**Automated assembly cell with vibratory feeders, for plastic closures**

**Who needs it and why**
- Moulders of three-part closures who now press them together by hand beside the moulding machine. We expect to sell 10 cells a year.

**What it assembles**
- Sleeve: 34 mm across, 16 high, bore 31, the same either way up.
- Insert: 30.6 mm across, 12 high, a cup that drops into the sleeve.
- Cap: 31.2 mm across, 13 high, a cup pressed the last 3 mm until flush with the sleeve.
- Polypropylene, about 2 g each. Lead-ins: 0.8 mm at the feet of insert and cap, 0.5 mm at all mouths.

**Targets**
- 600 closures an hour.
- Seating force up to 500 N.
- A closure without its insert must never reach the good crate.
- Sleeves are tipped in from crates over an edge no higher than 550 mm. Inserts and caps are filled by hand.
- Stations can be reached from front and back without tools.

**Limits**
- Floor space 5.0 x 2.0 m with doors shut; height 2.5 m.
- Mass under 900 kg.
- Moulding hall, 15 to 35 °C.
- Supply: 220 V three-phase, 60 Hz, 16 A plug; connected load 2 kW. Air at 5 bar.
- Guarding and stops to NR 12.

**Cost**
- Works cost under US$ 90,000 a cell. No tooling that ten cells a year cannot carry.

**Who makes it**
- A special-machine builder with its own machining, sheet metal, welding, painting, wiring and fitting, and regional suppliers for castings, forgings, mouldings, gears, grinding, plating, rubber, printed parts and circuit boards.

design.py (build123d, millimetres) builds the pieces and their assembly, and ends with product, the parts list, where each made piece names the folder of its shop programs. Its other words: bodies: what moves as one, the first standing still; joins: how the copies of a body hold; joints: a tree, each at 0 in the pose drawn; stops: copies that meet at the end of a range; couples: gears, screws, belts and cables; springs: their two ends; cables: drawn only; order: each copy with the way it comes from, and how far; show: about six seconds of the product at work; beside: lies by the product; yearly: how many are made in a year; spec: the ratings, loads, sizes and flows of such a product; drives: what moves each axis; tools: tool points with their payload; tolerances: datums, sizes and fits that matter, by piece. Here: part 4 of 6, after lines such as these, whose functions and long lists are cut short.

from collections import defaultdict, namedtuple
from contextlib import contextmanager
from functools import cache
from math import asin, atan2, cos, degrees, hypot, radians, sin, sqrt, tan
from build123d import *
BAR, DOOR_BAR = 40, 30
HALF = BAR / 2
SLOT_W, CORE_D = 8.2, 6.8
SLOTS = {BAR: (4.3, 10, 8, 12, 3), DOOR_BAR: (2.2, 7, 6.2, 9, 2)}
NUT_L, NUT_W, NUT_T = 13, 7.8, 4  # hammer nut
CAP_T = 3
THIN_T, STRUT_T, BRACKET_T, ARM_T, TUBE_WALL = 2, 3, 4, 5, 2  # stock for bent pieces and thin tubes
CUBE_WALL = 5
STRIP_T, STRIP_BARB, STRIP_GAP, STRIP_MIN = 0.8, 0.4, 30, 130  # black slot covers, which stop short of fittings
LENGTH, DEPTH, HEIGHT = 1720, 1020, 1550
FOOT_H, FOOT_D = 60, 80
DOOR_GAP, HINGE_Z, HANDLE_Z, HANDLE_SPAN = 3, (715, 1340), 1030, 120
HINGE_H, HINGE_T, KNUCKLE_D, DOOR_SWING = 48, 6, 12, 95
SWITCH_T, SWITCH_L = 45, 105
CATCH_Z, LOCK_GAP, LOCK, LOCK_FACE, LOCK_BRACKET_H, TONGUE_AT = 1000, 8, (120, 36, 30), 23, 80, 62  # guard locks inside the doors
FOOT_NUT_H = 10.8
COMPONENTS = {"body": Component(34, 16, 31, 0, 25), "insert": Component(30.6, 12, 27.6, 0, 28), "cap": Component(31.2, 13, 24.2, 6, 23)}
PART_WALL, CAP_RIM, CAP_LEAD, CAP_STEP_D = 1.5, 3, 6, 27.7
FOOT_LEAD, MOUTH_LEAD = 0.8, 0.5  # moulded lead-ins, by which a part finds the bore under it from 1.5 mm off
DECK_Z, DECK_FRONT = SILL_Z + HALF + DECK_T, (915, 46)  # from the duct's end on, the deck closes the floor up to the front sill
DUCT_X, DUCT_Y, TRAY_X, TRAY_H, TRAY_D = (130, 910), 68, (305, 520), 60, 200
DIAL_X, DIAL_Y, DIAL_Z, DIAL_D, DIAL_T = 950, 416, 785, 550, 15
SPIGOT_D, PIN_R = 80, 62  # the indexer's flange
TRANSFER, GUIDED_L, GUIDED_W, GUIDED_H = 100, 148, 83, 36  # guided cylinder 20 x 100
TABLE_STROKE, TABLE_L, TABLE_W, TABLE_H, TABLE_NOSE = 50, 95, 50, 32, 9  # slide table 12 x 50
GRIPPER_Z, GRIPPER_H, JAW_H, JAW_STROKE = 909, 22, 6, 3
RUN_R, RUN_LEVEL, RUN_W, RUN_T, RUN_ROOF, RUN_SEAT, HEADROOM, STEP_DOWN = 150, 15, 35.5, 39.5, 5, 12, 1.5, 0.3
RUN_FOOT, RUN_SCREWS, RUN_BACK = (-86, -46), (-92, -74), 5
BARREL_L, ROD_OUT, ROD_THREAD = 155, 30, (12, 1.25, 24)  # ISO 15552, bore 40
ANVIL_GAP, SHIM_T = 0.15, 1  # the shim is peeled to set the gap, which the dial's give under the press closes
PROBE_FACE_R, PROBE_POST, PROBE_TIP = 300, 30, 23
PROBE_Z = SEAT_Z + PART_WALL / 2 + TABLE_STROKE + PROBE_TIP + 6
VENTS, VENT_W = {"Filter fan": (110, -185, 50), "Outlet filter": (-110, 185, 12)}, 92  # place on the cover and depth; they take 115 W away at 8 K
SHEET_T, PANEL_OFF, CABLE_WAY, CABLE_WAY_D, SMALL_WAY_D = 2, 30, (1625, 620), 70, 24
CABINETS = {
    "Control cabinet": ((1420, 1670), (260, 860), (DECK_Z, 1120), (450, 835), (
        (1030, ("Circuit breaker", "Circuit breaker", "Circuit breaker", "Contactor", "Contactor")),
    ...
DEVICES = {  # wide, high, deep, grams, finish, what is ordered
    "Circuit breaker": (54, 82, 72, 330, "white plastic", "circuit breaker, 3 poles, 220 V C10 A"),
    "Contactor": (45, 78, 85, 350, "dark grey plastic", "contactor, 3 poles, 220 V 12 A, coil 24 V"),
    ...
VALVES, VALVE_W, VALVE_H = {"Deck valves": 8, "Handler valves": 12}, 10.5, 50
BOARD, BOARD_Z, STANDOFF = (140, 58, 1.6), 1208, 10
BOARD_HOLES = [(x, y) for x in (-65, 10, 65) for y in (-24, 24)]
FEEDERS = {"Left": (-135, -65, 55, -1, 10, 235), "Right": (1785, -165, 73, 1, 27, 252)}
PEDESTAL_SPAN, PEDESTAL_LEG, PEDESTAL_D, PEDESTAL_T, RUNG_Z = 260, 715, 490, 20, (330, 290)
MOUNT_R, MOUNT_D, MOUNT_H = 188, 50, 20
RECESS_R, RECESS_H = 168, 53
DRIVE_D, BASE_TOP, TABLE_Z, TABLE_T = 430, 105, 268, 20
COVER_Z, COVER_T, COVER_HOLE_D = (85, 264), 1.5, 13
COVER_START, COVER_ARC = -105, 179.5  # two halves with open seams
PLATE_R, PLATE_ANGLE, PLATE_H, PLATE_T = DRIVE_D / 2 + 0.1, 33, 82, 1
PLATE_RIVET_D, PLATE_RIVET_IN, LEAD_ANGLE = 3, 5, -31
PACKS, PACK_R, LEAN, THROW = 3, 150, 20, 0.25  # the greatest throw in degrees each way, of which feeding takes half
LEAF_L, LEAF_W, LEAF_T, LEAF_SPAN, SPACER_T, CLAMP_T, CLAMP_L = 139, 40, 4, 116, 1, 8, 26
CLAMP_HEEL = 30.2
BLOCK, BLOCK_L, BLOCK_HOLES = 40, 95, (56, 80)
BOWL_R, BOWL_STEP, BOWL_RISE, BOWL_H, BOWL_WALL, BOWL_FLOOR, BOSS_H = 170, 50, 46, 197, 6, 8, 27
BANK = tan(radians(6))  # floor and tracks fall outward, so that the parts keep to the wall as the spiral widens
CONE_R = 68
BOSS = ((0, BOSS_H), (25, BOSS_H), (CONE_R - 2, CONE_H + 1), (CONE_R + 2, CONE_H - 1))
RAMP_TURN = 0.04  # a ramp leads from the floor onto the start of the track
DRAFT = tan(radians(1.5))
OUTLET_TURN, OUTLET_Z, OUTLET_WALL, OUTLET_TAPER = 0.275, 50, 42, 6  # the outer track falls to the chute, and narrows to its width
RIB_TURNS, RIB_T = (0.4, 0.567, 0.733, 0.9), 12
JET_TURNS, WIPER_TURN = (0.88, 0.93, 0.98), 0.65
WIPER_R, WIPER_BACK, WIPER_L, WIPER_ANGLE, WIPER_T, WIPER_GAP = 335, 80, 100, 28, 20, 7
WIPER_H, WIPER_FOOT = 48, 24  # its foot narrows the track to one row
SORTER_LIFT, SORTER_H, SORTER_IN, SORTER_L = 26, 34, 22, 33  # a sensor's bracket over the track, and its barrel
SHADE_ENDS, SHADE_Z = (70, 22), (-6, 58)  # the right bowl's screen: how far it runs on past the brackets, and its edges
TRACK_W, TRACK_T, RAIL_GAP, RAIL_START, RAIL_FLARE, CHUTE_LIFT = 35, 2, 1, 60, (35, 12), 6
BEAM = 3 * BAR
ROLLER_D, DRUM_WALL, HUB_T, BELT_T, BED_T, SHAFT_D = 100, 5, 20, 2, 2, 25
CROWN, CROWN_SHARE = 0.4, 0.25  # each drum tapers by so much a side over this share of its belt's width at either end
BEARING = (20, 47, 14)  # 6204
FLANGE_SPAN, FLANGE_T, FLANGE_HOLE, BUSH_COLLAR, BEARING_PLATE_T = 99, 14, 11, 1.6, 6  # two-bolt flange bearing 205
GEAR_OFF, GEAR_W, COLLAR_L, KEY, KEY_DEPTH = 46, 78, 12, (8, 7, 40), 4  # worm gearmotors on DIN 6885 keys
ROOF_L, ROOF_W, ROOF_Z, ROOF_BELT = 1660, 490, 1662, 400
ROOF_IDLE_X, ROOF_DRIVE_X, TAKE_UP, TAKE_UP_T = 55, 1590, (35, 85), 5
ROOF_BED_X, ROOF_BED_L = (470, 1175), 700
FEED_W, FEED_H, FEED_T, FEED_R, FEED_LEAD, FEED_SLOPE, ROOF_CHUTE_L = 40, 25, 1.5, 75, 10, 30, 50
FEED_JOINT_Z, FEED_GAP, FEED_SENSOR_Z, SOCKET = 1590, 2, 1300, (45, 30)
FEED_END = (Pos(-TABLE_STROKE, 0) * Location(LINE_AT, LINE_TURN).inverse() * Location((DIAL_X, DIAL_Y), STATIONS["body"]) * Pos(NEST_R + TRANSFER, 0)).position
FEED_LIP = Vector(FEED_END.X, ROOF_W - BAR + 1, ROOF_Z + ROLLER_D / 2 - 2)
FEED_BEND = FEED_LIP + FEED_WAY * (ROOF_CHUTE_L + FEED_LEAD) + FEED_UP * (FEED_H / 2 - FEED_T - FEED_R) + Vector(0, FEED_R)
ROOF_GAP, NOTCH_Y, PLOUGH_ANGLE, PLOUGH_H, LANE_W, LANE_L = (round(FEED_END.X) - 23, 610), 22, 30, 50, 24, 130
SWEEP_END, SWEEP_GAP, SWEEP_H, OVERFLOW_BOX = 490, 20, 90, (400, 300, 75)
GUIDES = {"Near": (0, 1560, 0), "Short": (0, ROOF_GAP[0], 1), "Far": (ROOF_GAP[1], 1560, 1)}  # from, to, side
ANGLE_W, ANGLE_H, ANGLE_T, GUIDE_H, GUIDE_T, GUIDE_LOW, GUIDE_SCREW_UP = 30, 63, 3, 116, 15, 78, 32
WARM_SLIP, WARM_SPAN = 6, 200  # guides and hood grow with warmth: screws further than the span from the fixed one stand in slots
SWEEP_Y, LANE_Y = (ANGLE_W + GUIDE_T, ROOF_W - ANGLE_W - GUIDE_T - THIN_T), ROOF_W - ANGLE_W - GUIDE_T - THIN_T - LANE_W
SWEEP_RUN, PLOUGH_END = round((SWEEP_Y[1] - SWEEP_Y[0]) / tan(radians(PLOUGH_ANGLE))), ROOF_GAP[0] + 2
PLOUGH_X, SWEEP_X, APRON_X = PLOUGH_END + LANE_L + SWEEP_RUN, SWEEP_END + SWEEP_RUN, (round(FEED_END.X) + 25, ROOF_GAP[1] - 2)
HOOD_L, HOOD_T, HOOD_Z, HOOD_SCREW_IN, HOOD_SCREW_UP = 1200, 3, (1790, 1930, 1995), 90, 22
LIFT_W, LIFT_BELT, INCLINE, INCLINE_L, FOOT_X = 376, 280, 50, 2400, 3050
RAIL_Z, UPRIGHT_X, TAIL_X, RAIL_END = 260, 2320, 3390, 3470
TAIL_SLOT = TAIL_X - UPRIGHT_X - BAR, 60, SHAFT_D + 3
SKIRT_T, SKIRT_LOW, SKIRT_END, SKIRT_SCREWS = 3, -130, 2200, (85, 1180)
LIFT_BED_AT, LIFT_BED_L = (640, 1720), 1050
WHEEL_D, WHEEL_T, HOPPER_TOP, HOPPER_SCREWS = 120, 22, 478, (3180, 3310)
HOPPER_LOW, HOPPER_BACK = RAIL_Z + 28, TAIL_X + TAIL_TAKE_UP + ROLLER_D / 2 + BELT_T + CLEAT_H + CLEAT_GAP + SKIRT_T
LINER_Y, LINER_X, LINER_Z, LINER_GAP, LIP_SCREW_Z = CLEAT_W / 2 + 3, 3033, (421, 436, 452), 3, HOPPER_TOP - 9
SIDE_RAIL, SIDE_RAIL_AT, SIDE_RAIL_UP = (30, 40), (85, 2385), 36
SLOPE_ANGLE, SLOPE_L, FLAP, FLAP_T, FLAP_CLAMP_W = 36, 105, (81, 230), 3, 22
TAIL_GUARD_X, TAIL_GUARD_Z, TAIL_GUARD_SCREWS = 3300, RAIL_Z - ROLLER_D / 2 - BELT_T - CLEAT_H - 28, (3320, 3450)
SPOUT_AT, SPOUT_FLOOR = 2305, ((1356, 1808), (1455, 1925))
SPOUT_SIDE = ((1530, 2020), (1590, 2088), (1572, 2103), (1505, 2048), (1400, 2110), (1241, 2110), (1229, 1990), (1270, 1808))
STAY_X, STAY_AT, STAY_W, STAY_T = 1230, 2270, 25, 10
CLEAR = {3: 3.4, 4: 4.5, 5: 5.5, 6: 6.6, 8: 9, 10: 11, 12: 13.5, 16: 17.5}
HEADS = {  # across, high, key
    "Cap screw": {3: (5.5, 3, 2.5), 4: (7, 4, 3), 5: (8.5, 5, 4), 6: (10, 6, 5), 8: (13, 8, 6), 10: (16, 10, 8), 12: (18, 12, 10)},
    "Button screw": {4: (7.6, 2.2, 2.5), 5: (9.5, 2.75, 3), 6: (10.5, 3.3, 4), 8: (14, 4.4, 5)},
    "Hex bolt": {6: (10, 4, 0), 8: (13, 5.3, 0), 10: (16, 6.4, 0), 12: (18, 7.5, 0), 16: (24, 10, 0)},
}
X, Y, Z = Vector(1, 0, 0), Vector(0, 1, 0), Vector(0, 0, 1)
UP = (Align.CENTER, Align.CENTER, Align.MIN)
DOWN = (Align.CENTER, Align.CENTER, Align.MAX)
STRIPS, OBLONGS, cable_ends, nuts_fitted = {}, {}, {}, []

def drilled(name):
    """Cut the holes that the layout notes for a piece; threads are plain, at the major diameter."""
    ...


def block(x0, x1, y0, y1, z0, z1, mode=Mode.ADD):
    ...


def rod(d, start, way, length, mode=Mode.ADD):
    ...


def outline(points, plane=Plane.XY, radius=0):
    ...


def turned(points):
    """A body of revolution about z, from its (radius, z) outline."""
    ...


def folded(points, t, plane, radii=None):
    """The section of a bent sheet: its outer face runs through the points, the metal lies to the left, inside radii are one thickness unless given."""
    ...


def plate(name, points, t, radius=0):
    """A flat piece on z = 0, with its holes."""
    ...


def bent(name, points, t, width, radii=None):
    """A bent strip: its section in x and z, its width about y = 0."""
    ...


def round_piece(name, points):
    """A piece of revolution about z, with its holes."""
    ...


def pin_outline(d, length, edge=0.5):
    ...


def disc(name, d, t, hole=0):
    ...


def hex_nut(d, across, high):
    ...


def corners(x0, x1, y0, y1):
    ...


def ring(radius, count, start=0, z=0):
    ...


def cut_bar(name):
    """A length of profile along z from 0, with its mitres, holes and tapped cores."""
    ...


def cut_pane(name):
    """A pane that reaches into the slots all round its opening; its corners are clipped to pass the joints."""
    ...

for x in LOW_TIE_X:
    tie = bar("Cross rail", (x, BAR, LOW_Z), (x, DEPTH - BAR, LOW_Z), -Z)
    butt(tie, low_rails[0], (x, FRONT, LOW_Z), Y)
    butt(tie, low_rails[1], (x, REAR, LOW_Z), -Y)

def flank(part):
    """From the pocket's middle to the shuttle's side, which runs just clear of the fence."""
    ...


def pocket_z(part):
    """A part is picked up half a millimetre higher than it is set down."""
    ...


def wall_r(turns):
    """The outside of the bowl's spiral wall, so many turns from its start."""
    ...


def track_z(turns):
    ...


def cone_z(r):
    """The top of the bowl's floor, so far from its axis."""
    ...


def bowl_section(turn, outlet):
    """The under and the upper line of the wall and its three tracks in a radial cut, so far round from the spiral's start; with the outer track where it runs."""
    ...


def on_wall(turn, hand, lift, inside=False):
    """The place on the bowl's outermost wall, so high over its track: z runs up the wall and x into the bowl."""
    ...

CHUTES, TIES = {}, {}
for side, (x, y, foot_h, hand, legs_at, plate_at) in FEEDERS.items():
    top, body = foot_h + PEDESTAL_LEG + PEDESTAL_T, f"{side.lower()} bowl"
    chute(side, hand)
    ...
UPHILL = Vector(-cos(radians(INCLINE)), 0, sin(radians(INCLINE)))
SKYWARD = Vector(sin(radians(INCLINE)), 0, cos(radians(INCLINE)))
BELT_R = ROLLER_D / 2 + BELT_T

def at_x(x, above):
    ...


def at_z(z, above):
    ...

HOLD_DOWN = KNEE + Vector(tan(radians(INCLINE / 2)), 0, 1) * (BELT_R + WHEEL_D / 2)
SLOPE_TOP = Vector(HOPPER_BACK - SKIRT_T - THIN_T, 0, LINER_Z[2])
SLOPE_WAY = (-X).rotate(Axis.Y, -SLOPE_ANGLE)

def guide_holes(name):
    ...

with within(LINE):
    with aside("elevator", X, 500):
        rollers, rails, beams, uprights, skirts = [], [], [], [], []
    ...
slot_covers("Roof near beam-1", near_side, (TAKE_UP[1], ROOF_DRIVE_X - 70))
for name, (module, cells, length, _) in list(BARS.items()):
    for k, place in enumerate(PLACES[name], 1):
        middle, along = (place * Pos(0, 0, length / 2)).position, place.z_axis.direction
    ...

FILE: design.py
def make_probe_post():
    return plate("Probe post", corners(-PROBE_POST / 2, PROBE_POST / 2, -PROBE_POST / 2, PROBE_POST / 2), PROBE_Z + TABLE_NOSE + TABLE_L - DECK_Z)


def make_probe_arm():
    return plate("Probe arm", [(15.5, -26), (15.5, 26), (-20, 26), (-48, 11), (-48, -11), (-20, -26)], 6, 4)


# ================================================================ Made pieces: cabinets
def cabinet_back(name):
    (x0, x1), (y0, y1), (z0, z1), *_ = CABINETS[name]
    with BuildPart() as part:
        extrude(folded([(x1, y1), (x0, y1), (x0, y0), (x1, y0)], SHEET_T, Plane.XY.offset(z0)), z1 - z0, dir=Z)
    return part.part


def cabinet_front(name):
    (x0, x1), (y0, y1), (z0, z1), (ya, yb), _ = CABINETS[name]
    t = SHEET_T
    with BuildPart() as part:
        extrude(folded([(x0 + t, z0), (x1, z0), (x1, z1), (x0 + t, z1)], t, Plane.XZ.offset(-y0 - t)), y1 - y0 - 2 * t, dir=Y)
        for y in (y0, y1 - 2 * t):
            block(x0, x0 + 2 * t, y, y + 2 * t, z0, z1, Mode.SUBTRACT)
        extrude(outline(corners(ya, yb, z0 + 30, z1 - 30), Plane.YZ.offset(x1), 6), t, dir=-X, mode=Mode.SUBTRACT)
        drilled(f"{name} front")
    return part.part


def cabinet_panel(name):
    (x0, _), (y0, y1), (z0, z1), *_ = CABINETS[name]
    t, x = SHEET_T, x0 + PANEL_OFF
    with BuildPart() as part:
        extrude(folded([(x0 + 3 * t, y0 + t), (x, y0 + t), (x, y1 - t), (x0 + 3 * t, y1 - t)], t, Plane.XY.offset(z0 + 50)), z1 - z0 - 100, dir=Z)
        drilled(f"{name} panel")
    return part.part


def cabinet_cover(name):
    _, _, (z0, z1), (ya, yb), _ = CABINETS[name]
    w, h = (yb - ya) / 2 + 7, (z1 - z0) / 2 - 12
    with BuildPart() as part:
        with BuildSketch():
            RectangleRounded(2 * w, 2 * h, 6)
            if name == "Control cabinet":
                with Locations(*[place[:2] for place in VENTS.values()]):
                    RectangleRounded(VENT_W, VENT_W, 2, mode=Mode.SUBTRACT)
        extrude(amount=SHEET_T)
        drilled(f"{name} cover")
    return part.part


def make_interface_board():
    with BuildPart() as part:
        with BuildSketch():
            Rectangle(*BOARD[:2])
            with Locations(*BOARD_HOLES):
                Circle(1.6, mode=Mode.SUBTRACT)
        extrude(amount=BOARD[2])
    return part.part


def make_control_cabinet_back():
    return cabinet_back("Control cabinet")


def make_control_cabinet_front():
    return cabinet_front("Control cabinet")


def make_control_cabinet_panel():
    return cabinet_panel("Control cabinet")


def make_control_cabinet_cover():
    return cabinet_cover("Control cabinet")


def make_feeder_cabinet_back():
    return cabinet_back("Feeder cabinet")


def make_feeder_cabinet_front():
    return cabinet_front("Feeder cabinet")


def make_feeder_cabinet_panel():
    return cabinet_panel("Feeder cabinet")


def make_feeder_cabinet_cover():
    return cabinet_cover("Feeder cabinet")


# ================================================================ Made pieces: bowl feeders
def make_pedestal_top():
    return disc("Pedestal top", PEDESTAL_D, PEDESTAL_T)


def make_feeder_base():
    """The counter-mass: a deck on a heavy rim."""
    r, h = DRIVE_D / 2 - COVER_T, BASE_TOP - MOUNT_H
    with BuildPart() as part:
        turned([(RECESS_R, 0), (r - 2, 0), (r, 2), (r, h - 2), (r - 2, h), (0, h), (0, RECESS_H), (RECESS_R - 2 * DRAFT * RECESS_H, RECESS_H)])
        fillet(part.edges().filter_by(GeomType.CIRCLE).filter_by_position(Axis.Z, RECESS_H, RECESS_H), 5)
        drilled("Feeder base")
    return part.part


def make_feeder_top_plate():
    return disc("Feeder top plate", DRIVE_D - 2 * COVER_T - 1, TABLE_T)


def make_spring_block():
    with BuildPart() as part:
        extrude(outline([(0, 0), (BLOCK_L, 0), (BLOCK_L, BLOCK), (BLOCK * tan(radians(LEAN)), BLOCK)], Plane.XZ), BLOCK / 2, both=True)
        drilled("Spring block")
    return part.part


def make_leaf_spring():
    return plate("Leaf spring", corners(-LEAF_L / 2, LEAF_L / 2, -LEAF_W / 2, LEAF_W / 2), LEAF_T, 3)


def make_spring_spacer():
    return plate("Spring spacer", corners(-CLAMP_L / 2, CLAMP_L / 2, -LEAF_W / 2, LEAF_W / 2), SPACER_T, 3)


def make_spring_clamp():
    """Its heel reaches down to the plate, so that it stays square while its bolt is tightened."""
    return plate("Spring clamp", corners(-CLAMP_HEEL, CLAMP_L / 2, -LEAF_W / 2, LEAF_W / 2), CLAMP_T, 3)


def cover_half(name):
    section = corners(DRIVE_D / 2 - COVER_T, DRIVE_D / 2, 0, COVER_Z[1] - COVER_Z[0])
    with BuildPart() as part:
        revolve(outline(section, Plane.XZ.rotated((0, 0, COVER_START))), Axis.Z, COVER_ARC)
        drilled(name)
    return part.part


def make_feeder_cover():
    return cover_half("Feeder cover")


def make_feeder_rear_cover():
    return cover_half("Feeder rear cover")


def make_bowl_wiper():
    """A wedge whose back has the wall's curve. Its face starts flush with the wall, and slants across the whole track.

    It has a foot on either side, so that it serves both hands."""
    r, h = WIPER_R, WIPER_BACK / 2
    tip, heel = (Vector(x, r - sqrt(r * r - h * h)) for x in (-h, h))
    toe = tip + ring(WIPER_L, 1, WIPER_ANGLE)[0]
    with BuildPart() as part:
        with BuildSketch() as sketch:
            with BuildLine():
                ThreePointArc(tip, (0, 0), heel)
                Polyline(heel, toe, tip)
            make_face()
            for corner, radius in ((tip, 0.15), (heel, 2), (toe, 2)):
                fillet(sketch.vertices().sort_by_distance(corner)[0], radius)
        extrude(amount=WIPER_H / 2, both=True)
        for low, high in ((-WIPER_H, -WIPER_T / 2), (WIPER_T / 2, WIPER_H)):
            block(-WIPER_L, WIPER_L, WIPER_FOOT, WIPER_L, low, high, Mode.SUBTRACT)
        drilled("Bowl wiper")
    return part.part


def make_sorter_bracket():
    return bent("Sorter bracket", [(SORTER_IN + 8, SORTER_H), (-STRUT_T, SORTER_H), (-STRUT_T, -7)], STRUT_T, 16)


def make_sorter_screen():
    """It shades the right bowl's sensors. One bend lays it on the backs of both brackets."""
    first, second = (on_wall(turn, FEEDERS["Right"][3], SORTER_LIFT) * Pos(-STRUT_T, 0) for turn in JET_TURNS[1:])
    inward, next_inward = first.x_axis.direction, second.x_axis.direction
    plane = Plane(first.position, inward, inward.cross(next_inward))
    seat, normal = (plane.to_local_coords(p) for p in (second.position, first.position + next_inward))
    knee = Vector(0, seat.dot(normal) / normal.Y)
    end = Vector(seat.X, seat.Y) + (Vector(seat.X, seat.Y) - knee).normalized() * SHADE_ENDS[1]
    with BuildPart() as part:
        extrude(folded([end, knee, (0, SHADE_ENDS[0])], THIN_T, plane.offset(SHADE_Z[0])), SHADE_Z[1] - SHADE_Z[0], dir=plane.z_dir)
        drilled("Sorter screen")
    return part.part


def make_maker_plate():
    with BuildPart() as part:
        revolve(outline(corners(PLATE_R, PLATE_R + PLATE_T, 0, PLATE_H), Plane.XZ.rotated((0, 0, -PLATE_ANGLE / 2))), Axis.Z, PLATE_ANGLE)
        drilled("Maker plate")
    return part.part


def radial(turn):
    return Plane.XZ.rotated((0, 0, 360 * turn))


def spiral(closed):
    """One turn, lofted through the sections that closed makes of the under and the upper line."""
    for start, end in ((0, OUTLET_TURN), (OUTLET_TURN, 0.64), (0.64, 1)):
        turns = [start + (end - start) * k / 10 for k in range(11)]
        add(Solid.make_loft([Wire.make_polygon([radial(turn).from_local_coords(p) for p in closed(*bowl_section(turn, start == 0))]) for turn in turns]))


def bowl_ribs():
    rise = BANK * BOWL_STEP
    for turn in RIB_TURNS:
        r, z = [wall_r(turn + k) - BOWL_WALL / 2 for k in range(4)], [track_z(turn + k) - BOWL_WALL / 2 for k in range(3)]
        edge = [(r[0], 1), (wall_r(1) + 12, 1), (r[3] + 1, z[2] - 4), (r[3] + 1, z[2]), (r[2], z[2] + rise), (r[2], z[1]), (r[1], z[1] + rise), (r[1], z[0]), (r[0], z[0] + rise)]
        flanks = [Wire.make_polygon([radial(turn).from_local_coords((x, y, s * (RIB_T / 2 - DRAFT * (z[2] - y) / 1.4))) for x, y in edge]) for s in (1, -1)]
        add(Solid.make_loft(flanks, ruled=True))


def bowl_ramp(mode=Mode.ADD):
    """It rises out of the floor, less steeply than the track, and ends a step above the track's start."""
    ends = [(radial(turn), [(r, cone_z(r) + z) for r, z in corners(wall_r(0) - BOWL_WALL - 1, wall_r(1 + turn) - BOWL_WALL / 2, -2, top)])
            for turn, top in ((-RAMP_TURN, -STEP_DOWN), (0, track_z(0) - BOWL_FLOOR + STEP_DOWN))]
    add(Solid.make_loft([Wire.make_polygon([plane.from_local_coords(p) for p in section]) for plane, section in ends], ruled=True), mode=mode)


@cache
def bowl_casting():
    """The anticlockwise bowl: a coned floor, a stepped and banked spiral with ribs under it, a ramp onto it, and a boss for its bolt."""
    # The pattern's inside corners have small wax fillets, which are drawn sharp
    with BuildPart() as part:
        spiral(lambda under, over: under + over[::-1])
        turned([(0, 0), (CONE_R + 2, 0), *BOSS[::-1]])
        bowl_ribs()
        bowl_ramp()
    return part.part


def make_right_bowl():
    with BuildPart() as part:
        add(bowl_casting())
        drilled("Right bowl")
    return part.part


def make_left_bowl():
    with BuildPart() as part:
        add(mirror(bowl_casting(), Plane.XZ, mode=Mode.PRIVATE))
        drilled("Left bowl")
    return part.part


def channel(width, high, length):
    """A channel along x, with its floor on z = 0."""
    w = width / 2 + TRACK_T
    extrude(folded([(-w, high), (-w, -TRACK_T), (w, -TRACK_T), (w, high)], TRACK_T, Plane.YZ), length, dir=X)


def track_of(side):
    length, _, high, *_ = CHUTES[side]
    with BuildPart() as part:
        channel(TRACK_W, high, length)
        drilled(f"{side} chute")
    return part.part


def rail_of(side):
    """The top rail, lapped on the wall across from the bracket, keeps the parts flat from its flared start into the run-out."""
    length, _, high, *_, hand = CHUTES[side]
    w, under, inner, edge = -hand * (TRACK_W / 2 + 2 * TRACK_T), high + TRACK_T, -hand * (TRACK_W / 2 - TRACK_T), hand * 6
    tongue = [(RAIL_START - 10 - RAIL_FLARE[0], under + RAIL_FLARE[1]), (RAIL_START - 10, under), (length + RUN_BACK, under)]
    with BuildPart() as part:
        extrude(folded([(w, 2), (w, under + TRACK_T), (edge, under + TRACK_T)][::-hand], TRACK_T, Plane.YZ.offset(RAIL_START)), length - RAIL_START - RUN_SEAT - 2, dir=X)
        extrude(folded(tongue, TRACK_T, Plane.XZ.offset(-inner)), abs(edge - inner), dir=Y * hand)
        drilled(f"{side} chute rail")
    return part.part


def bracket_of(side):
    """Its top edge follows the chute's fall."""
    _, slope, high, reach, rise, hand = CHUTES[side]
    with BuildPart() as part:
        extrude(folded([(0, rise + 40), (0, 0), (reach + 18, 0)], STRUT_T, Plane.XZ), 28, both=True)
        split(bisect_by=Plane((0, 0, rise + high), z_dir=(0, -slope * hand, -1)))
        drilled(f"{side} chute bracket")
    return part.part


def tie_of(side):
    return bent(f"{side} feeder tie", [(0, 42), (0, 0), (TIES[side] + 14, 0)], ARM_T, BAR)


def make_left_chute():
    return track_of("Left")


def make_left_chute_rail():
    return rail_of("Left")


def make_left_chute_bracket():
    return bracket_of("Left")


def make_left_feeder_tie():
    return tie_of("Left")


def make_right_chute():
    return track_of("Right")


def make_right_chute_rail():
    return rail_of("Right")


def make_right_chute_bracket():
    return bracket_of("Right")


def make_right_feeder_tie():
    return tie_of("Right")


# ================================================================ Made pieces: roof conveyor and elevator
def slotted_beam(name, x, span, d):
    """A beam with a slot along its middle, in which a roller is drawn tight."""
    with BuildPart() as part:
        add(cut_bar(name))
        with BuildSketch(Plane.YZ):
            with Locations((0, x)):
                SlotOverall(span, d, rotation=90)
        extrude(amount=BAR, both=True, mode=Mode.SUBTRACT)
    return part.part


def make_roof_near_beam():
    return slotted_beam("Roof near beam", sum(TAKE_UP) / 2, TAKE_UP[1] - TAKE_UP[0], BEARING[0])


def make_roof_far_beam():
    with BuildPart() as part:
        add(slotted_beam("Roof far beam", sum(TAKE_UP) / 2, TAKE_UP[1] - TAKE_UP[0], BEARING[0]))
        block(-BAR, BAR, NOTCH_Y, BEAM, *ROOF_GAP, Mode.SUBTRACT)  # the mouldings leave here
    return part.part


def make_elevator_rail():
    return slotted_beam("Elevator rail", *TAIL_SLOT)


def drum(name, belt):
    """A tube whose crown keeps the belt in the middle."""
    r, end = ROLLER_D / 2, belt / 2 + 3
    half = [(r, belt / 2 - CROWN_SHARE * belt), (r - CROWN, end), (r - DRUM_WALL, end)]
    return round_piece(name, [(x, -z) for x, z in half[::-1]] + half)


def make_roof_drum():
    return drum("Roof drum", ROOF_BELT)


def make_elevator_drum():
    return drum("Elevator drum", LIFT_BELT)


def make_roller_disc():
    return disc("Roller disc", ROLLER_D - 2 * DRUM_WALL - 0.4, 10, SHAFT_D + 0.4)


def make_roller_hub():
    r, seat, wide = ROLLER_D / 2 - DRUM_WALL - 0.1, BEARING[1] / 2 - 0.01, BEARING[2]
    return round_piece("Roller hub", [(seat + 0.5, 0), (r, 0), (r, HUB_T - 1), (r - 1, HUB_T), (seat - 3, HUB_T), (seat - 3, wide), (seat, wide), (seat, 0.5)])


def axle(name, belt, length):
    """Shoulders locate the bearings' inner rings; the ends are eased so that these slide up to their seats."""
    r, seat, end = BEARING[0] / 2, belt / 2 + 3, length / 2
    half = [(SHAFT_D / 2, seat - BEARING[2]), (r + 0.005, seat - BEARING[2]), (r + 0.005, seat), (r - 0.1, seat + 1), (r - 0.1, end - 0.5), (r - 0.6, end), (0, end)]
    return round_piece(name, [(x, -z) for x, z in half[::-1]] + half)


def make_roof_axle():
    return axle("Roof axle", ROOF_BELT, ROOF_W - 4)


def make_knee_axle():
    return axle("Knee axle", LIFT_BELT, LIFT_W - 2 * BAR)


def live_shaft(name, width, driven):
    near, far = -width / 2 - 40, width / 2 + (GEAR_OFF + GEAR_W + COLLAR_L if driven else 36)
    with BuildPart() as part:
        turned([(x, near + z) for x, z in pin_outline(SHAFT_D, far - near, 1)])
        if driven:
            with BuildSketch(Plane.YZ.offset(SHAFT_D / 2 - KEY_DEPTH)):
                with Locations((0, far - COLLAR_L - GEAR_W / 2)):
                    SlotOverall(KEY[2], KEY[0], rotation=90)
            extrude(amount=KEY[1], mode=Mode.SUBTRACT)
    return part.part


def make_roof_shaft():
    return live_shaft("Roof shaft", ROOF_W, True)


def make_head_shaft():
    return live_shaft("Head shaft", LIFT_W, True)


def make_tail_shaft():
    return live_shaft("Tail shaft", LIFT_W, False)


def slider_bed(name, width, length):
    w, top = width / 2, ROLLER_D / 2
    return bent(name, [(w, -14), (w, top), (-w, top), (-w, -14)], BED_T, length)


def make_roof_bed():
    return slider_bed("Roof bed", ROOF_W - 2 * BAR, ROOF_BED_L)


def make_elevator_bed():
    return slider_bed("Elevator bed", LIFT_W - 2 * BAR - 2 * SKIRT_T, LIFT_BED_L)


def make_bearing_plate():
    with BuildPart() as part:
        extrude(outline(corners(-66, 66, -BEAM / 2, BEAM / 2), radius=4), BEARING_PLATE_T, dir=Z)
        Hole(SHAFT_D / 2 + 7)
        drilled("Bearing plate")
    return part.part


def make_take_up_cap():
    """A length of angle round the beam's end, against which a bolt draws the axle."""
    t = TAKE_UP_T
    with BuildPart() as part:
        extrude(outline([(TAKE_UP[1], t), (-t, t), (-t, -BAR), (0, -BAR), (0, 0), (TAKE_UP[1], 0)], Plane.XZ), BEAM / 2, both=True)
        drilled("Take-up cap")
    return part.part


def make_torque_arm():
    return bent("Torque arm", [(-195, 0), (-116, 0), (-116, GEAR_OFF - ARM_T), (50, GEAR_OFF - ARM_T)], ARM_T, BAR)


def make_conveyor_bracket():
    return bent("Conveyor bracket", [(0, 48), (0, 0), (36, 0)], BRACKET_T, 30)


def guide_slots(name):
    """Where the angle is slotted, along its own x; the middle screw fixes the guide."""
    (start, end, far), holes = GUIDES[name], guide_holes(name)
    return [(x - (start + end) / 2) * (-1 if far else 1) for x in holes if abs(x - holes[len(holes) // 2]) > WARM_SPAN]


def guide_angle(name):
    start, end, _ = GUIDES[name]
    with BuildPart() as part:
        section = [(0, 0), (ANGLE_W, 0), (ANGLE_W, ANGLE_H), (ANGLE_W - ANGLE_T, ANGLE_H), (ANGLE_W - ANGLE_T, ANGLE_T), (0, ANGLE_T)]
        extrude(outline(section, Plane.YZ), (end - start) / 2, both=True)
        drilled(f"{name} guide angle")
        for x in guide_slots(name):
            with BuildSketch(Plane.XZ), Locations((x, GUIDE_SCREW_UP)):
                SlotCenterToCenter(WARM_SLIP, CLEAR[6])
            extrude(amount=ANGLE_W, dir=Y, mode=Mode.SUBTRACT)
    return part.part


def guide(name):
    """A black side guide; the near one drops under the elevator's spout."""
    start, end, far = GUIDES[name]
    h = (end - start) / 2
    top = [(h, GUIDE_H)] if far else [(h, GUIDE_LOW), (HOOD_L + 50 - h, GUIDE_LOW), (HOOD_L - h, GUIDE_H)]
    with BuildPart() as part:
        extrude(outline([(-h, 0), (h, 0), *top, (-h, GUIDE_H)], Plane.XZ.offset(-ANGLE_W)), GUIDE_T, dir=Y)
        if not far:
            fillet(part.edges().filter_by(Axis.Y).sort_by_distance((top[1][0], ANGLE_W, GUIDE_LOW))[0], 20)
        drilled(f"{name} guide")
    return part.part


def make_near_guide_angle():
    return guide_angle("Near")


def make_short_guide_angle():
    return guide_angle("Short")


def make_far_guide_angle():
    return guide_angle("Far")


def make_near_guide():
    return guide("Near")


def make_short_guide():
    return guide("Short")


def make_far_guide():
    return guide("Far")


def make_plough():
    """A long slant, the lane, and a short slant that tips the single file into the chute."""
    (near, far), lane = SWEEP_Y, PLOUGH_END + round(LANE_W / tan(radians(PLOUGH_ANGLE)))
    path = [(ROOF_GAP[0] - 40, far), (PLOUGH_END, far), (lane, LANE_Y), (lane + LANE_L, LANE_Y), (PLOUGH_X, near), (PLOUGH_X + 80, near)]
    with BuildPart() as part:
        extrude(folded(path, THIN_T, Plane.XY), PLOUGH_H, dir=Z)
        drilled("Plough")
    return part.part


def make_roof_wiper():
    """Its blade runs out to the belt's edge, and its upper half goes on over the lane to the short guide."""
    near, far = SWEEP_Y
    with BuildPart() as part:
        extrude(folded([(ROOF_GAP[0] - 70, far), (SWEEP_END, far), (SWEEP_X, near), (SWEEP_X + 80, near)], THIN_T, Plane.XY), SWEEP_H, dir=Z)
        extrude(outline(corners(0, SWEEP_END - 40, -SWEEP_H, SWEEP_H / 2), Plane.XZ, 5), ROOF_W, dir=Y, mode=Mode.SUBTRACT)
        drilled("Roof wiper")
    return part.part


def make_overflow_apron():
    """A slope over the notched beam, and a shelf for the box, which lies on a roof bar."""
    y, z = ROOF_W + THIN_T, HEIGHT + BAR + THIN_T
    back, knee = y + OVERFLOW_BOX[1] + 8, FEED_LIP.Z - (y - FEED_LIP.Y) * tan(radians(FEED_SLOPE))
    with BuildPart() as part:
        extrude(folded([(back, z + 16), (back, z), (y, z), (y, knee), (FEED_LIP.Y, FEED_LIP.Z)], THIN_T, Plane.YZ.offset(APRON_X[0])), APRON_X[1] - APRON_X[0], dir=X)
        drilled("Overflow apron")
    return part.part


def make_hood():
    w, eaves, ridge = ROOF_W / 2 - ANGLE_W + HOOD_T, HOOD_Z[1] - HOOD_Z[0], HOOD_Z[2] - HOOD_Z[0]
    with BuildPart() as part:
        add(bent("Hood", [(w, 0), (w, eaves), (0, ridge), (-w, eaves), (-w, 0)], HOOD_T, HOOD_L, [30, 550, 30]))
        with BuildSketch(Plane.YZ), Locations((HOOD_L / 2 - HOOD_SCREW_IN, HOOD_SCREW_UP)):
            SlotCenterToCenter(WARM_SLIP, CLEAR[5])
        extrude(amount=ROOF_W / 2, both=True, mode=Mode.SUBTRACT)
    return part.part


def box_section(w, h, wall, plane):
    with BuildSketch(plane) as sketch:
        RectangleRounded(w, h, 2 * wall)
        RectangleRounded(w - 2 * wall, h - 2 * wall, wall, mode=Mode.SUBTRACT)
    return sketch.sketch


def bent_tube(name, lead, angle, tail):
    """Box tube from the origin along x, bent toward z."""
    section, pivot = box_section(FEED_W, FEED_H, FEED_T, Plane.YZ), Axis((lead, 0, FEED_R), -Y)
    at_bend = section.moved(Pos(lead, 0, 0))
    after_bend = at_bend.rotate(pivot, angle)
    with BuildPart() as part:
        extrude(section, lead, dir=X)
        revolve(at_bend, pivot, angle)
        extrude(after_bend, tail, dir=X.rotate(Axis.Y, -angle))
        drilled(name)
    return part.part


def feed_tubes():
    """The straight before the bend, the bend's angle and the straight after it."""
    level = pocket_z("body") + 1 + FEED_H / 2 - FEED_T
    return {"Feed track": (FEED_JOINT_Z - FEED_GAP - FEED_R - level, 90, FEED_END.Y - flank("body") - 2 - FEED_BEND.Y - FEED_R),
            "Feed elbow": (FEED_BEND.Z - FEED_JOINT_Z, 90 - FEED_SLOPE, FEED_LEAD)}


def make_feed_track():
    return bent_tube("Feed track", *feed_tubes()["Feed track"])


def make_feed_elbow():
    return bent_tube("Feed elbow", *feed_tubes()["Feed elbow"])


def make_feed_socket():
    with BuildPart() as part:
        extrude(box_section(*SOCKET, TUBE_WALL, Plane.XY.offset(-20)), 34, dir=Z)
    return part.part


def make_feed_track_foot():
    return bent("Feed track foot", [(0, 60), (0, 0), (44, 0)], STRUT_T, 24)


def make_roof_chute():
    """The upstream wall starts late, so that a sleeve slides in from the plough."""
    w, high = FEED_W / 2 - FEED_T, FEED_H - 2 * FEED_T
    with BuildPart() as part:
        channel(2 * w, high, ROOF_CHUTE_L)
        block(0, ROOF_CHUTE_L / 2, -w - TRACK_T, -w + TRACK_T, -TRACK_T, high, Mode.SUBTRACT)
    return part.part


def make_roof_chute_bracket():
    return bent("Roof chute bracket", [(0, 68), (0, 0), (55, 0)], STRUT_T, 30)


def make_elevator_skirt():
    """Guards the return run, and ties beam, upright and base rail together."""
    foot = lambda above: (-above * SKYWARD.Z - 36) / UPHILL.Z
    with BuildPart() as part:
        extrude(outline([(foot(SKIRT_LOW), SKIRT_LOW), (SKIRT_END, SKIRT_LOW), (SKIRT_END, -24), (45, -24), (foot(-62), -62)], radius=4), SKIRT_T / 2, both=True)
        drilled("Elevator skirt")
    return part.part


def cheek_outline(back):
    """Its front edge follows the beam's top."""
    front, above = HOLD_DOWN.X - 20, SIDE_RAIL_UP + SIDE_RAIL[1] / 2 + 1
    return [(front, HOPPER_LOW), (back, HOPPER_LOW), (back, HOPPER_TOP), (at_z(HOPPER_TOP, above).X, HOPPER_TOP), (front, at_x(front, above).Z)]


def make_hopper():
    """The near cheek and the back, which reaches down into the tail guard; the far cheek is welded on."""
    w, x = LIFT_W / 2 - BAR, HOPPER_BACK - 20
    with BuildPart() as part:
        extrude(folded([(x, -w), (HOPPER_BACK, -w), (HOPPER_BACK, w - SKIRT_T)], SKIRT_T, Plane.XY.offset(HOPPER_LOW)), HOPPER_TOP - HOPPER_LOW, dir=Z)
        extrude(outline(cheek_outline(x), Plane.XZ.offset(w)), SKIRT_T, dir=Y)
        block(HOPPER_BACK - SKIRT_T, HOPPER_BACK, 3 * SKIRT_T - w, w - 2 * SKIRT_T, TAIL_GUARD_Z + SKIRT_T + 1, HOPPER_LOW)
        drilled("Hopper")
    return part.part


def make_hopper_cheek():
    return plate("Hopper cheek", cheek_outline(HOPPER_BACK), SKIRT_T)

def hopper_liner(name, side):
    """A wall beside the cleats, whose lower edge follows the belt round its knee, and a sloping roof over the wheel."""
    y, lip, back, r = side * LINER_Y, side * (LIFT_W / 2 - BAR - SKIRT_T - THIN_T), HOPPER_BACK - 2 * SKIRT_T - 1, WHEEL_D / 2 - LINER_GAP
    knee = [(p.X, p.Z) for p in (HOLD_DOWN - way * r for way in (SKYWARD, (SKYWARD + Z).normalized(), Z))]
    with BuildPart() as part:
        extrude(folded([(y, LINER_Z[0]), (y, LINER_Z[1]), (lip, LINER_Z[2]), (lip, HOPPER_TOP)][::-side], THIN_T, Plane.YZ.offset(LINER_X)), back - LINER_X, dir=X)
        with BuildSketch(Plane.XZ.offset(-y)):
            with BuildLine():
                Polyline(knee[2], (back, knee[2][1]), (back, LINER_Z[0]), (at_z(LINER_Z[0], BELT_R + LINER_GAP - BAR).X, LINER_Z[0]), knee[0])
                ThreePointArc(*knee)
            make_face()
        extrude(amount=THIN_T, dir=Y * side)
        drilled(name)
    return part.part


def make_near_hopper_liner():
    return hopper_liner("Near hopper liner", -1)


def make_far_hopper_liner():
    return hopper_liner("Far hopper liner", 1)


def make_hopper_slope():
    end = SLOPE_TOP + SLOPE_WAY * SLOPE_L
    return bent("Hopper slope", [(SLOPE_TOP.X, HOPPER_TOP), (SLOPE_TOP.X, SLOPE_TOP.Z), (end.X, end.Z)], THIN_T, 2 * LINER_Y - 2)


def make_hopper_flap():
    """It trails on the belt, and each cleat lifts it in passing."""
    return plate("Hopper flap", corners(*FLAP, 1 - LINER_Y, LINER_Y - 1), FLAP_T, 3)


def make_flap_clamp():
    return plate("Flap clamp", corners(-FLAP_CLAMP_W / 2, FLAP_CLAMP_W / 2, 4 - LINER_Y, LINER_Y - 4), STRUT_T, 3)


def make_tail_guard():
    """A trough under the tail roller; its sides are cut down to pass the shaft."""
    w, top = LIFT_W / 2 - BAR, HOPPER_LOW - 1
    with BuildPart() as part:
        extrude(folded([(-w, top), (-w, TAIL_GUARD_Z), (w, TAIL_GUARD_Z), (w, top)], SKIRT_T, Plane.YZ.offset(TAIL_GUARD_X)), HOPPER_BACK - TAIL_GUARD_X, dir=X)
        block(TAIL_GUARD_X, TAIL_X + 45, -w, w, RAIL_Z - 22, top, Mode.SUBTRACT)
        drilled("Tail guard")
    return part.part


def make_elevator_side_rail():
    with BuildPart() as part:
        extrude(box_section(*SIDE_RAIL, TUBE_WALL, Plane.XY), (SIDE_RAIL_AT[1] - SIDE_RAIL_AT[0]) / 2, both=True)
        drilled("Elevator side rail")
    return part.part


def make_hold_down_wheel():
    return round_piece("Hold-down wheel", [(8.1, 0), (WHEEL_D / 2 - 1, 0), (WHEEL_D / 2, 1), (WHEEL_D / 2, WHEEL_T - 1), (WHEEL_D / 2 - 1, WHEEL_T), (8.1, WHEEL_T)])


def make_wheel_pin():
    long = WHEEL_T + 0.4
    return round_piece("Wheel pin", [(0, 0), (7.5, 0), (8, 0.5), (8, long), (11, long), (11, long + 3.5), (10.5, long + 4), (0, long + 4)])


def make_spout():
    """A sloping floor with two cheeks, which leads the mouldings from the elevator's head down to the roof belt."""
    (x0, z0), (x1, z1), w = *SPOUT_FLOOR, LIFT_W / 2 + THIN_T
    run = Vector(x1 - x0, 0, z1 - z0)
    across, up = Plane((x0, 0, z0), x_dir=Y, z_dir=run), run.normalized().cross(Y)
    lifted = [(x + 4 * up.X, z + 4 * up.Z) for x, z in SPOUT_FLOOR]
    with BuildPart() as part:
        extrude(folded([(-w, 4.5), (-w, 0), (w, 0), (w, 4.5)], THIN_T, across), run.length)
        for y in (-w, w - THIN_T):
            extrude(outline([*lifted, *SPOUT_SIDE], Plane.XZ.offset(-y)), THIN_T, dir=Y)
        drilled("Spout")
    return part.part


def make_stay():
    length = (STAY[1] - STAY[0]).length
    return plate("Stay", corners(-15, length + 15, -STAY_W / 2, STAY_W / 2), STAY_T)


# ================================================================ Made pieces: profiles and panes, cut as the layout measures them
def make_front_sill():
    return cut_bar("Front sill")


def make_cross_rail():
    return cut_bar("Cross rail")


def make_left_sill():
    return cut_bar("Left sill")


def make_right_sill():
    return cut_bar("Right sill")


def make_rear_sill():
    return cut_bar("Rear sill")


def make_prop():
    return cut_bar("Prop")


def make_low_rail():
    return cut_bar("Low rail")


def make_leg():
    return cut_bar("Leg")


def make_slide_post():
    return cut_bar("Slide post")


def make_lock_post():
    return cut_bar("Lock post")


def make_end_post():
    return cut_bar("End post")


def make_left_step_post():
    return cut_bar("Left step post")


def make_tray_rail():
    return cut_bar("Tray rail")


def make_left_waist_rail():
    return cut_bar("Left waist rail")


def make_mullion():
    return cut_bar("Mullion")


def make_left_lintel():
    return cut_bar("Left lintel")


def make_left_end_step_post():
    return cut_bar("Left end step post")


def make_left_end_waist_rail():
    return cut_bar("Left end waist rail")


def make_end_mullion():
    return cut_bar("End mullion")


def make_end_lintel():
    return cut_bar("End lintel")


def make_chute_arm():
    return cut_bar("Chute arm")


def make_corner_stub():
    return cut_bar("Corner stub")


def make_rear_post():
    return cut_bar("Rear post")


def make_hinge_post():
    return cut_bar("Hinge post")


def make_right_step_post():
    return cut_bar("Right step post")


def make_right_waist_rail():
    return cut_bar("Right waist rail")


def make_right_lintel():
    return cut_bar("Right lintel")


def make_right_end_step_post():
    return cut_bar("Right end step post")


def make_right_end_waist_rail():
    return cut_bar("Right end waist rail")


def make_top_rail():
    return cut_bar("Top rail")


def make_top_end_rail():
    return cut_bar("Top end rail")


def make_door_stile():
    return cut_bar("Door stile")


def make_main_door_rail():
    return cut_bar("Main door rail")


def make_end_door_rail():
    return cut_bar("End door rail")


def make_pedestal_leg_a():
    return cut_bar("Pedestal leg A")


def make_pedestal_leg_b():
    return cut_bar("Pedestal leg B")


def make_pedestal_rung():
    return cut_bar("Pedestal rung")


def make_roof_bar_a():
    return cut_bar("Roof bar A")


def make_roof_bar_b():
    return cut_bar("Roof bar B")


def make_roof_bar_c():
    return cut_bar("Roof bar C")


def make_elevator_cross_rail():
    return cut_bar("Elevator cross rail")


def make_elevator_upright():
    return cut_bar("Elevator upright")


def make_elevator_beam():
    return cut_bar("Elevator beam")


def make_castor_post():
    return cut_bar("Castor post")


def make_left_lower_pane():
    return cut_pane("Left lower pane")


def make_left_middle_pane():
    return cut_pane("Left middle pane")


def make_left_end_lower_pane():
    return cut_pane("Left end lower pane")


def make_left_upper_pane():
    return cut_pane("Left upper pane")


def make_end_upper_pane():
    return cut_pane("End upper pane")


def make_left_rear_pane():
    return cut_pane("Left rear pane")


def make_right_lower_pane():
    return cut_pane("Right lower pane")


def make_right_middle_pane():
    return cut_pane("Right middle pane")


def make_right_end_lower_pane():
    return cut_pane("Right end lower pane")


def make_right_upper_pane():
    return cut_pane("Right upper pane")


def make_right_rear_pane():
    return cut_pane("Right rear pane")


def make_left_roof_pane():
    return cut_pane("Left roof pane")


def make_right_roof_pane():
    return cut_pane("Right roof pane")


def make_main_door_pane():
    return cut_pane("Main door pane")


def make_end_door_pane():
    return cut_pane("End door pane")


# ================================================================ Bought pieces: fasteners and profile fittings
def make_screw(kind, d, length):
    with BuildPart() as part:
        Cylinder(d / 2, length, align=DOWN)
        if kind != "Set screw":
            across, high, key = HEADS[kind][d]
            if kind == "Hex bolt":
                with BuildSketch():
                    RegularPolygon(across / 2, 6, major_radius=False)
                extrude(amount=high)
            else:
                turned([(0, 0), (across / 2, 0), *([(across / 2, high)] if kind == "Cap screw" else [(across / 2, 0.25 * high), (0.3 * across, high)]), (0, high)])
                with BuildSketch(Plane.XY.offset(high)):
                    RegularPolygon(key / 2, 6, major_radius=False)
                extrude(amount=-0.55 * high, mode=Mode.SUBTRACT)
    return part.part


def make_hammer_nut():
    with BuildPart() as part:
        with BuildSketch():
            SlotOverall(NUT_L, NUT_W)
        extrude(amount=NUT_T)
        Hole(3)
    return part.part


def make_corner_cube():
    with BuildPart() as part:
        Box(BAR, BAR, BAR)
        chamfer(part.edges(), 1.5)
        for way in (X, Y, Z):
            rod(15, way * -HALF, way, BAR - CUBE_WALL, Mode.SUBTRACT)
            rod(CLEAR[8], (0, 0, 0), way, HALF, Mode.SUBTRACT)
    return part.part


def make_plain_corner_cube():
    return make_corner_cube()


def cap_for(cells):
    """The middle peg grips its core; the others only keep the cap from turning."""
    with BuildPart() as part:
        with BuildSketch():
            RectangleRounded(BAR, cells * BAR, SLOTS[BAR][4])
        extrude(amount=CAP_T)
        for k in range(-(cells // 2), cells // 2 + 1):
            rod(CORE_D - 1.3 if k else CORE_D + 0.04, (0, k * BAR, 0), -Z, 8)
    return part.part


def make_end_cap():
    return cap_for(1)


def make_slot_cover(name):
    """A soft channel, flush with the bar's face, whose barbs catch behind the slot's lips."""
    (module, length), w = STRIPS[name], SLOT_W / 2
    lip = SLOTS[module][0]
    half = [(w, 0), (w, -lip), (w + STRIP_BARB, -lip), (w - STRIP_T / 2, -lip - 2), (w - STRIP_T, -lip - 2), (w - STRIP_T, -STRIP_T)]
    with BuildPart() as part:
        extrude(outline(half + [(-y, z) for y, z in half[::-1]], Plane.YZ), length / 2, both=True)
    return part.part


def make_levelling_foot():
    with BuildPart() as part:
        turned([(0, 0), (FOOT_D / 2, 0), (FOOT_D / 2, 9), (14, 19), (10, 30), (6, 30), (6, 105), (0, 105)])
    return part.part


def make_foot_nut():
    return hex_nut(12, 18, FOOT_NUT_H)


def make_door_catch():
    """A guard locking switch, with the slot for the tongue in its head."""
    long, wide, deep = LOCK
    with BuildPart() as part:
        extrude(outline(corners(-LOCK_BRACKET_H / 2, long - LOCK_BRACKET_H / 2, -wide / 2, wide / 2), Plane.YZ, 3), deep, dir=X)
        block(0, 22, TONGUE_AT - 2.5, TONGUE_AT + 2.5, -11, 11, Mode.SUBTRACT)
        drilled("Door catch")
    return part.part


def make_door_striker():
    foot = LOCK_FACE + HALF - DOOR_BAR
    with BuildPart() as part:
        extrude(outline(corners(-20, 20, -10, 10), Plane.YZ, 3), foot, dir=X)
        block(foot, foot + 20, -1.5, 1.5, -6, 6)
        chamfer(part.faces().sort_by(Axis.X)[-1].edges(), 1)
        drilled("Door striker")
    return part.part


def make_door_handle():
    with BuildPart() as part:
        a = HANDLE_SPAN / 2
        with BuildSketch(Plane.XZ) as sketch:
            Polygon((-a - 11, 0), (-a + 10, 0), (-a + 18, 28), (a - 18, 28), (a - 10, 0), (a + 11, 0), (a + 11, 10), (a - 4, 42), (-a + 4, 42), (-a - 11, 10), align=None)
            fillet(sketch.vertices().filter_by_position(Axis.Y, 20, 50), 9)
        extrude(amount=10, both=True)
        for x in (-a, a):
            rod(11, (x, 0, 8), Z, 40, Mode.SUBTRACT)
        drilled("Door handle")
    return part.part


def hinge_leaf(name, reach, knuckles):
    with BuildPart() as part:
        with BuildSketch():
            with Locations((reach / 2 + (3.25 if reach > 0 else -3.25), 0)):
                RectangleRounded(abs(reach) - 6.5, HINGE_H, 2)
        extrude(amount=HINGE_T)
        for y, length in knuckles:
            rod(KNUCKLE_D, (0, y, KNUCKLE_D / 2), Y, length)
            block(min(0, reach / 3), max(0, reach / 3), y, y + length, 1, HINGE_T)
        if reach > 0:  # the stop lug, which swings through a notch in the other leaf and meets the post
            extrude(outline([(0, KNUCKLE_D / 2), *[(KNUCKLE_D * cos(a), KNUCKLE_D / 2 + KNUCKLE_D * sin(a)) for a in (radians(170 - DOOR_SWING), radians(210 - DOOR_SWING))]], Plane.XZ), 10, both=True)
        else:
            block(-KNUCKLE_D - 1, 0, -11, 11, 0, HINGE_T, Mode.SUBTRACT)
        rod(6 if reach < 0 else 6.1, (0, -HINGE_H / 2, KNUCKLE_D / 2), Y, HINGE_H, Mode.ADD if reach < 0 else Mode.SUBTRACT)
        drilled(name)
    return part.part


def make_hinge_frame_leaf():
    return hinge_leaf("Hinge frame leaf", -32, [(-HINGE_H / 2, 12), (HINGE_H / 2 - 12, 12)])


def make_hinge_door_leaf():
    return hinge_leaf("Hinge door leaf", 28, [(-HINGE_H / 2 + 12.05, HINGE_H - 24.1)])


def make_guard_switch():
    with BuildPart() as part:
        extrude(outline([(-18, -20), (55, -20), (55, -50), (SWITCH_L, -50), (SWITCH_L, 20), (-18, 20)], radius=4), SWITCH_T, dir=Z)
        drilled("Guard switch")
    return part.part


def make_guard_magnet():
    return plate("Guard magnet", corners(-25, 25, -12, 12), 12, 3)


# ================================================================ Bought pieces: indexer and air axes
def make_dowel_6x16():
    return round_piece("Dowel 6x16", pin_outline(6, 16, 0.6))


def make_dowel_4x10():
    return round_piece("Dowel 4x10", pin_outline(4, 10, 0.4))


def make_plate_rivet():
    r = PLATE_RIVET_D / 2
    return round_piece("Plate rivet", [(0, -4), (r - 0.3, -4), (r, -3.4), (r, 0), (2.7, 0), (2.4, 1), (1.4, 1.7), (0, 1.9)])


def make_indexer_case():
    high = DIAL_Z - DECK_Z
    with BuildPart() as part:
        extrude(outline(corners(-120, 120, -140, 120), radius=12), 20, dir=Z)
        turned([(0, 20), (95, 20), (95, high - 70), (100, high - 65), (100, high - 8), (0, high - 8)])
        block(-75, 80, -140, -55, 20, 150)  # cam housing
        rod(76, (-85, -100, 90), X, 10)
        block(-125, -85, -120, -80, 70, 135)  # cycle switch
        block(80, 190, -160, -58, 25, 145)  # worm reducer
        rod(124, (135, -160, 90), -Y, 150)  # motor
        block(100, 170, -270, -200, 140, 180)
        rod(180, (0, 0, high - 40), Z, 40, Mode.SUBTRACT)
        rod(52, (0, 0, 0), Z, high, Mode.SUBTRACT)
        drilled("Indexer case")
    return part.part


def make_indexer_flange():
    high = DIAL_Z - DECK_Z
    return round_piece("Indexer flange", [(26, high - 39.95), (89.95, high - 39.95), (89.95, high), (SPIGOT_D / 2 - 0.02, high), (SPIGOT_D / 2 - 0.02, high + 7), (SPIGOT_D / 2 - 1, high + 8), (26, high + 8)])


def make_guided_cylinder_body():
    with BuildPart() as part:
        block(-GUIDED_L, -11, -GUIDED_W / 2, GUIDED_W / 2, 0, GUIDED_H)
        chamfer(part.edges().filter_by(Axis.X), 2)
        for y, d in ((-27, 12), (0, 10), (27, 12)):
            rod(d + 0.1, (-11, y, GUIDED_H / 2), -X, GUIDED_L - 14, Mode.SUBTRACT)
        drilled("Guided cylinder body")
    return part.part


def make_guided_cylinder_carriage():
    with BuildPart() as part:
        block(-10, 0, -GUIDED_W / 2 + 1, GUIDED_W / 2 - 1, 3, GUIDED_H - 3)
        for y, d in ((-27, 12), (0, 10), (27, 12)):
            rod(d, (-10, y, GUIDED_H / 2), -X, GUIDED_L - 13)
        drilled("Guided cylinder carriage")
    return part.part


def make_slide_table_body():
    with BuildPart() as part:
        block(-TABLE_L, 0, -TABLE_W / 2, TABLE_W / 2, 0, 22)
        block(-TABLE_L, 0, -8.05, 8.05, 16, 22, Mode.SUBTRACT)
        for y in (-14, 14):
            rod(6.1, (0, y, 10), -X, 80, Mode.SUBTRACT)
        drilled("Slide table body")
    return part.part


def make_slide_table_carriage():
    with BuildPart() as part:
        block(-TABLE_L, 1, -TABLE_W / 2, TABLE_W / 2, 23, TABLE_H)
        block(-TABLE_L, 1, -8, 8, 16.05, 23)
        block(1, TABLE_NOSE, -TABLE_W / 2, TABLE_W / 2, 0.5, TABLE_H)
        for y in (-14, 14):
            rod(6, (1, y, 10), -X, 81)
        drilled("Slide table carriage")
    return part.part


def make_gripper_body():
    with BuildPart() as part:
        block(-16, 16, -26, 26, 0, GRIPPER_H)
        block(-6.05, 6.05, -26, 26, 0, 5.05, Mode.SUBTRACT)
        drilled("Gripper body")
    return part.part


def make_gripper_jaw():
    with BuildPart() as part:
        block(-7, 7, 0.5, 24, -JAW_H, -0.05)
        block(-6, 6, 5, 24, -0.05, 5)
        block(0.25, 6, -4.5, 5, 0.05, 5)  # its rack, which passes the other jaw's
        drilled("Gripper jaw")
    return part.part


def make_gripper_counter_jaw():
    return make_gripper_jaw()


def make_press_cylinder_barrel():
    with BuildPart() as part:
        for z, high, side, radius in ((0, 28, 54, 5), (28, BARREL_L - 56, 52, 10), (BARREL_L - 28, 28, 54, 5)):
            extrude(outline(corners(-side / 2, side / 2, -side / 2, side / 2), Plane.XY.offset(z), radius), high, dir=Z)
        rod(35, (0, 0, 0), -Z, 16)
        rod(16.1, (0, 0, -16), Z, 116, Mode.SUBTRACT)
        drilled("Press cylinder barrel")
    return part.part


def make_press_cylinder_rod():
    d, _, long = ROD_THREAD
    return round_piece("Press cylinder rod", [(0, -ROD_OUT - long), (d / 2, -ROD_OUT - long), (d / 2, -ROD_OUT), (8, -ROD_OUT), (8, 100), (0, 100)])


def make_height_probe():
    return round_piece("Height probe", [(0, -PROBE_TIP), (3, -PROBE_TIP), (3, -5), (9, -5), (9, 0), (6, 0), (6, 40), (0, 40)])


def make_probe_nut():
    return hex_nut(12, 17, 4)


def make_anvil_shim():
    return disc("Anvil shim", 40, SHIM_T, CLEAR[10])


def open_box(long, wide, high):
    with BuildPart() as part:
        extrude(outline(corners(-long / 2, long / 2, -wide / 2, wide / 2), radius=8), high, dir=Z)
        extrude(outline(corners(2 - long / 2, long / 2 - 2, 2 - wide / 2, wide / 2 - 2), Plane.XY.offset(2), 6), high, dir=Z, mode=Mode.SUBTRACT)
    return part.part


def make_reject_bin():
    return open_box(150, 110, 120)


def make_overflow_box():
    return open_box(*OVERFLOW_BOX)


def make_cable_duct():
    length = DUCT_X[1] - DUCT_X[0]
    with BuildPart() as part:
        block(0, length, -20, 20, 0, 35)
        block(0, length, -18, 18, 2, 35, Mode.SUBTRACT)
        with Locations((length / 2, 0, 10)), GridLocations(20, 0, length // 20 - 1, 1):
            Box(8, 50, 30, align=UP, mode=Mode.SUBTRACT)
        drilled("Cable duct")
    return part.part


def make_sleeve():
    size = COMPONENTS["body"]
    r, mouth = size.bore / 2, size.bore / 2 + MOUTH_LEAD
    return round_piece("Sleeve", [(mouth, 0), (size.d / 2, 0), (size.d / 2, size.h), (mouth, size.h), (r, size.h - MOUTH_LEAD), (r, MOUTH_LEAD)])


def cup(part, foot, steps=()):
    size = COMPONENTS[part]
    r = size.bore / 2
    return round_piece(part, [(0, 0), (foot - FOOT_LEAD, 0), (foot, FOOT_LEAD), *steps, (size.d / 2, size.h), (r + MOUTH_LEAD, size.h), (r, size.h - MOUTH_LEAD), (r, PART_WALL), (0, PART_WALL)])


def make_yellow_insert():
    return cup("insert", COMPONENTS["insert"].d / 2)


def make_white_insert():
    return make_yellow_insert()


def make_yellow_cap():
    """A loose lead, a step that is tight in the insert, and a rim that is tight in the sleeve."""
    size = COMPONENTS["cap"]
    lead, rim = size.bore / 2 + PART_WALL, size.h - CAP_RIM
    return cup("cap", lead, [(lead, CAP_LEAD - 0.7), (CAP_STEP_D / 2, CAP_LEAD - 0.45), (CAP_STEP_D / 2, rim), (size.d / 2, rim)])


def make_white_cap():
    return make_yellow_cap()


# ================================================================ Bought pieces: controls and air
def din_rail(name):
    """Top hat rail 35 x 7.5, EN 60715."""
    ya, yb = CABINETS[name][3]
    half = [(13.5, 0), (13.5, 6.5), (17.5, 6.5), (17.5, 7.5), (12.5, 7.5), (12.5, 1)]
    with BuildPart() as part:
        extrude(outline(half + [(-y, z) for y, z in half[::-1]], Plane.YZ), (yb - ya) / 2 - 10, both=True)
        drilled(f"{name} DIN rail")
    return part.part


def make_control_cabinet_din_rail():
    return din_rail("Control cabinet")


def make_feeder_cabinet_din_rail():
    return din_rail("Feeder cabinet")


def make_device(name):
    """A unit with terminals on its shoulders and a foot that clips round the rail."""
    w, h, d = DEVICES[name][:3]
    half = [(17.5, 7.5), (17.5, 6.5), (17, 6.5), (17.5, 4), (h / 2, 4), (h / 2, 0.7 * d), (0.3 * h, 0.7 * d), (0.3 * h, d)]
    with BuildPart() as part:
        extrude(outline(half + [(-y, z) for y, z in half[::-1]], Plane.YZ), w / 2, both=True)
    return part.part


def valve_terminal(name):
    """Each slice has two ports and a sensor socket on top; air and bus come in at the side."""
    h = VALVES[name] * VALVE_W / 2
    with BuildPart() as part:
        block(-h - 17, h + 17, -22, 22, 0, 8)
        block(-h, h, -28, 28, 0, VALVE_H / 2)
        with Locations((0, 0, VALVE_H / 2)), GridLocations(VALVE_W, 0, VALVES[name], 1):
            Box(VALVE_W - 0.5, 60, VALVE_H / 2, align=UP)
        drilled(name)
    return part.part
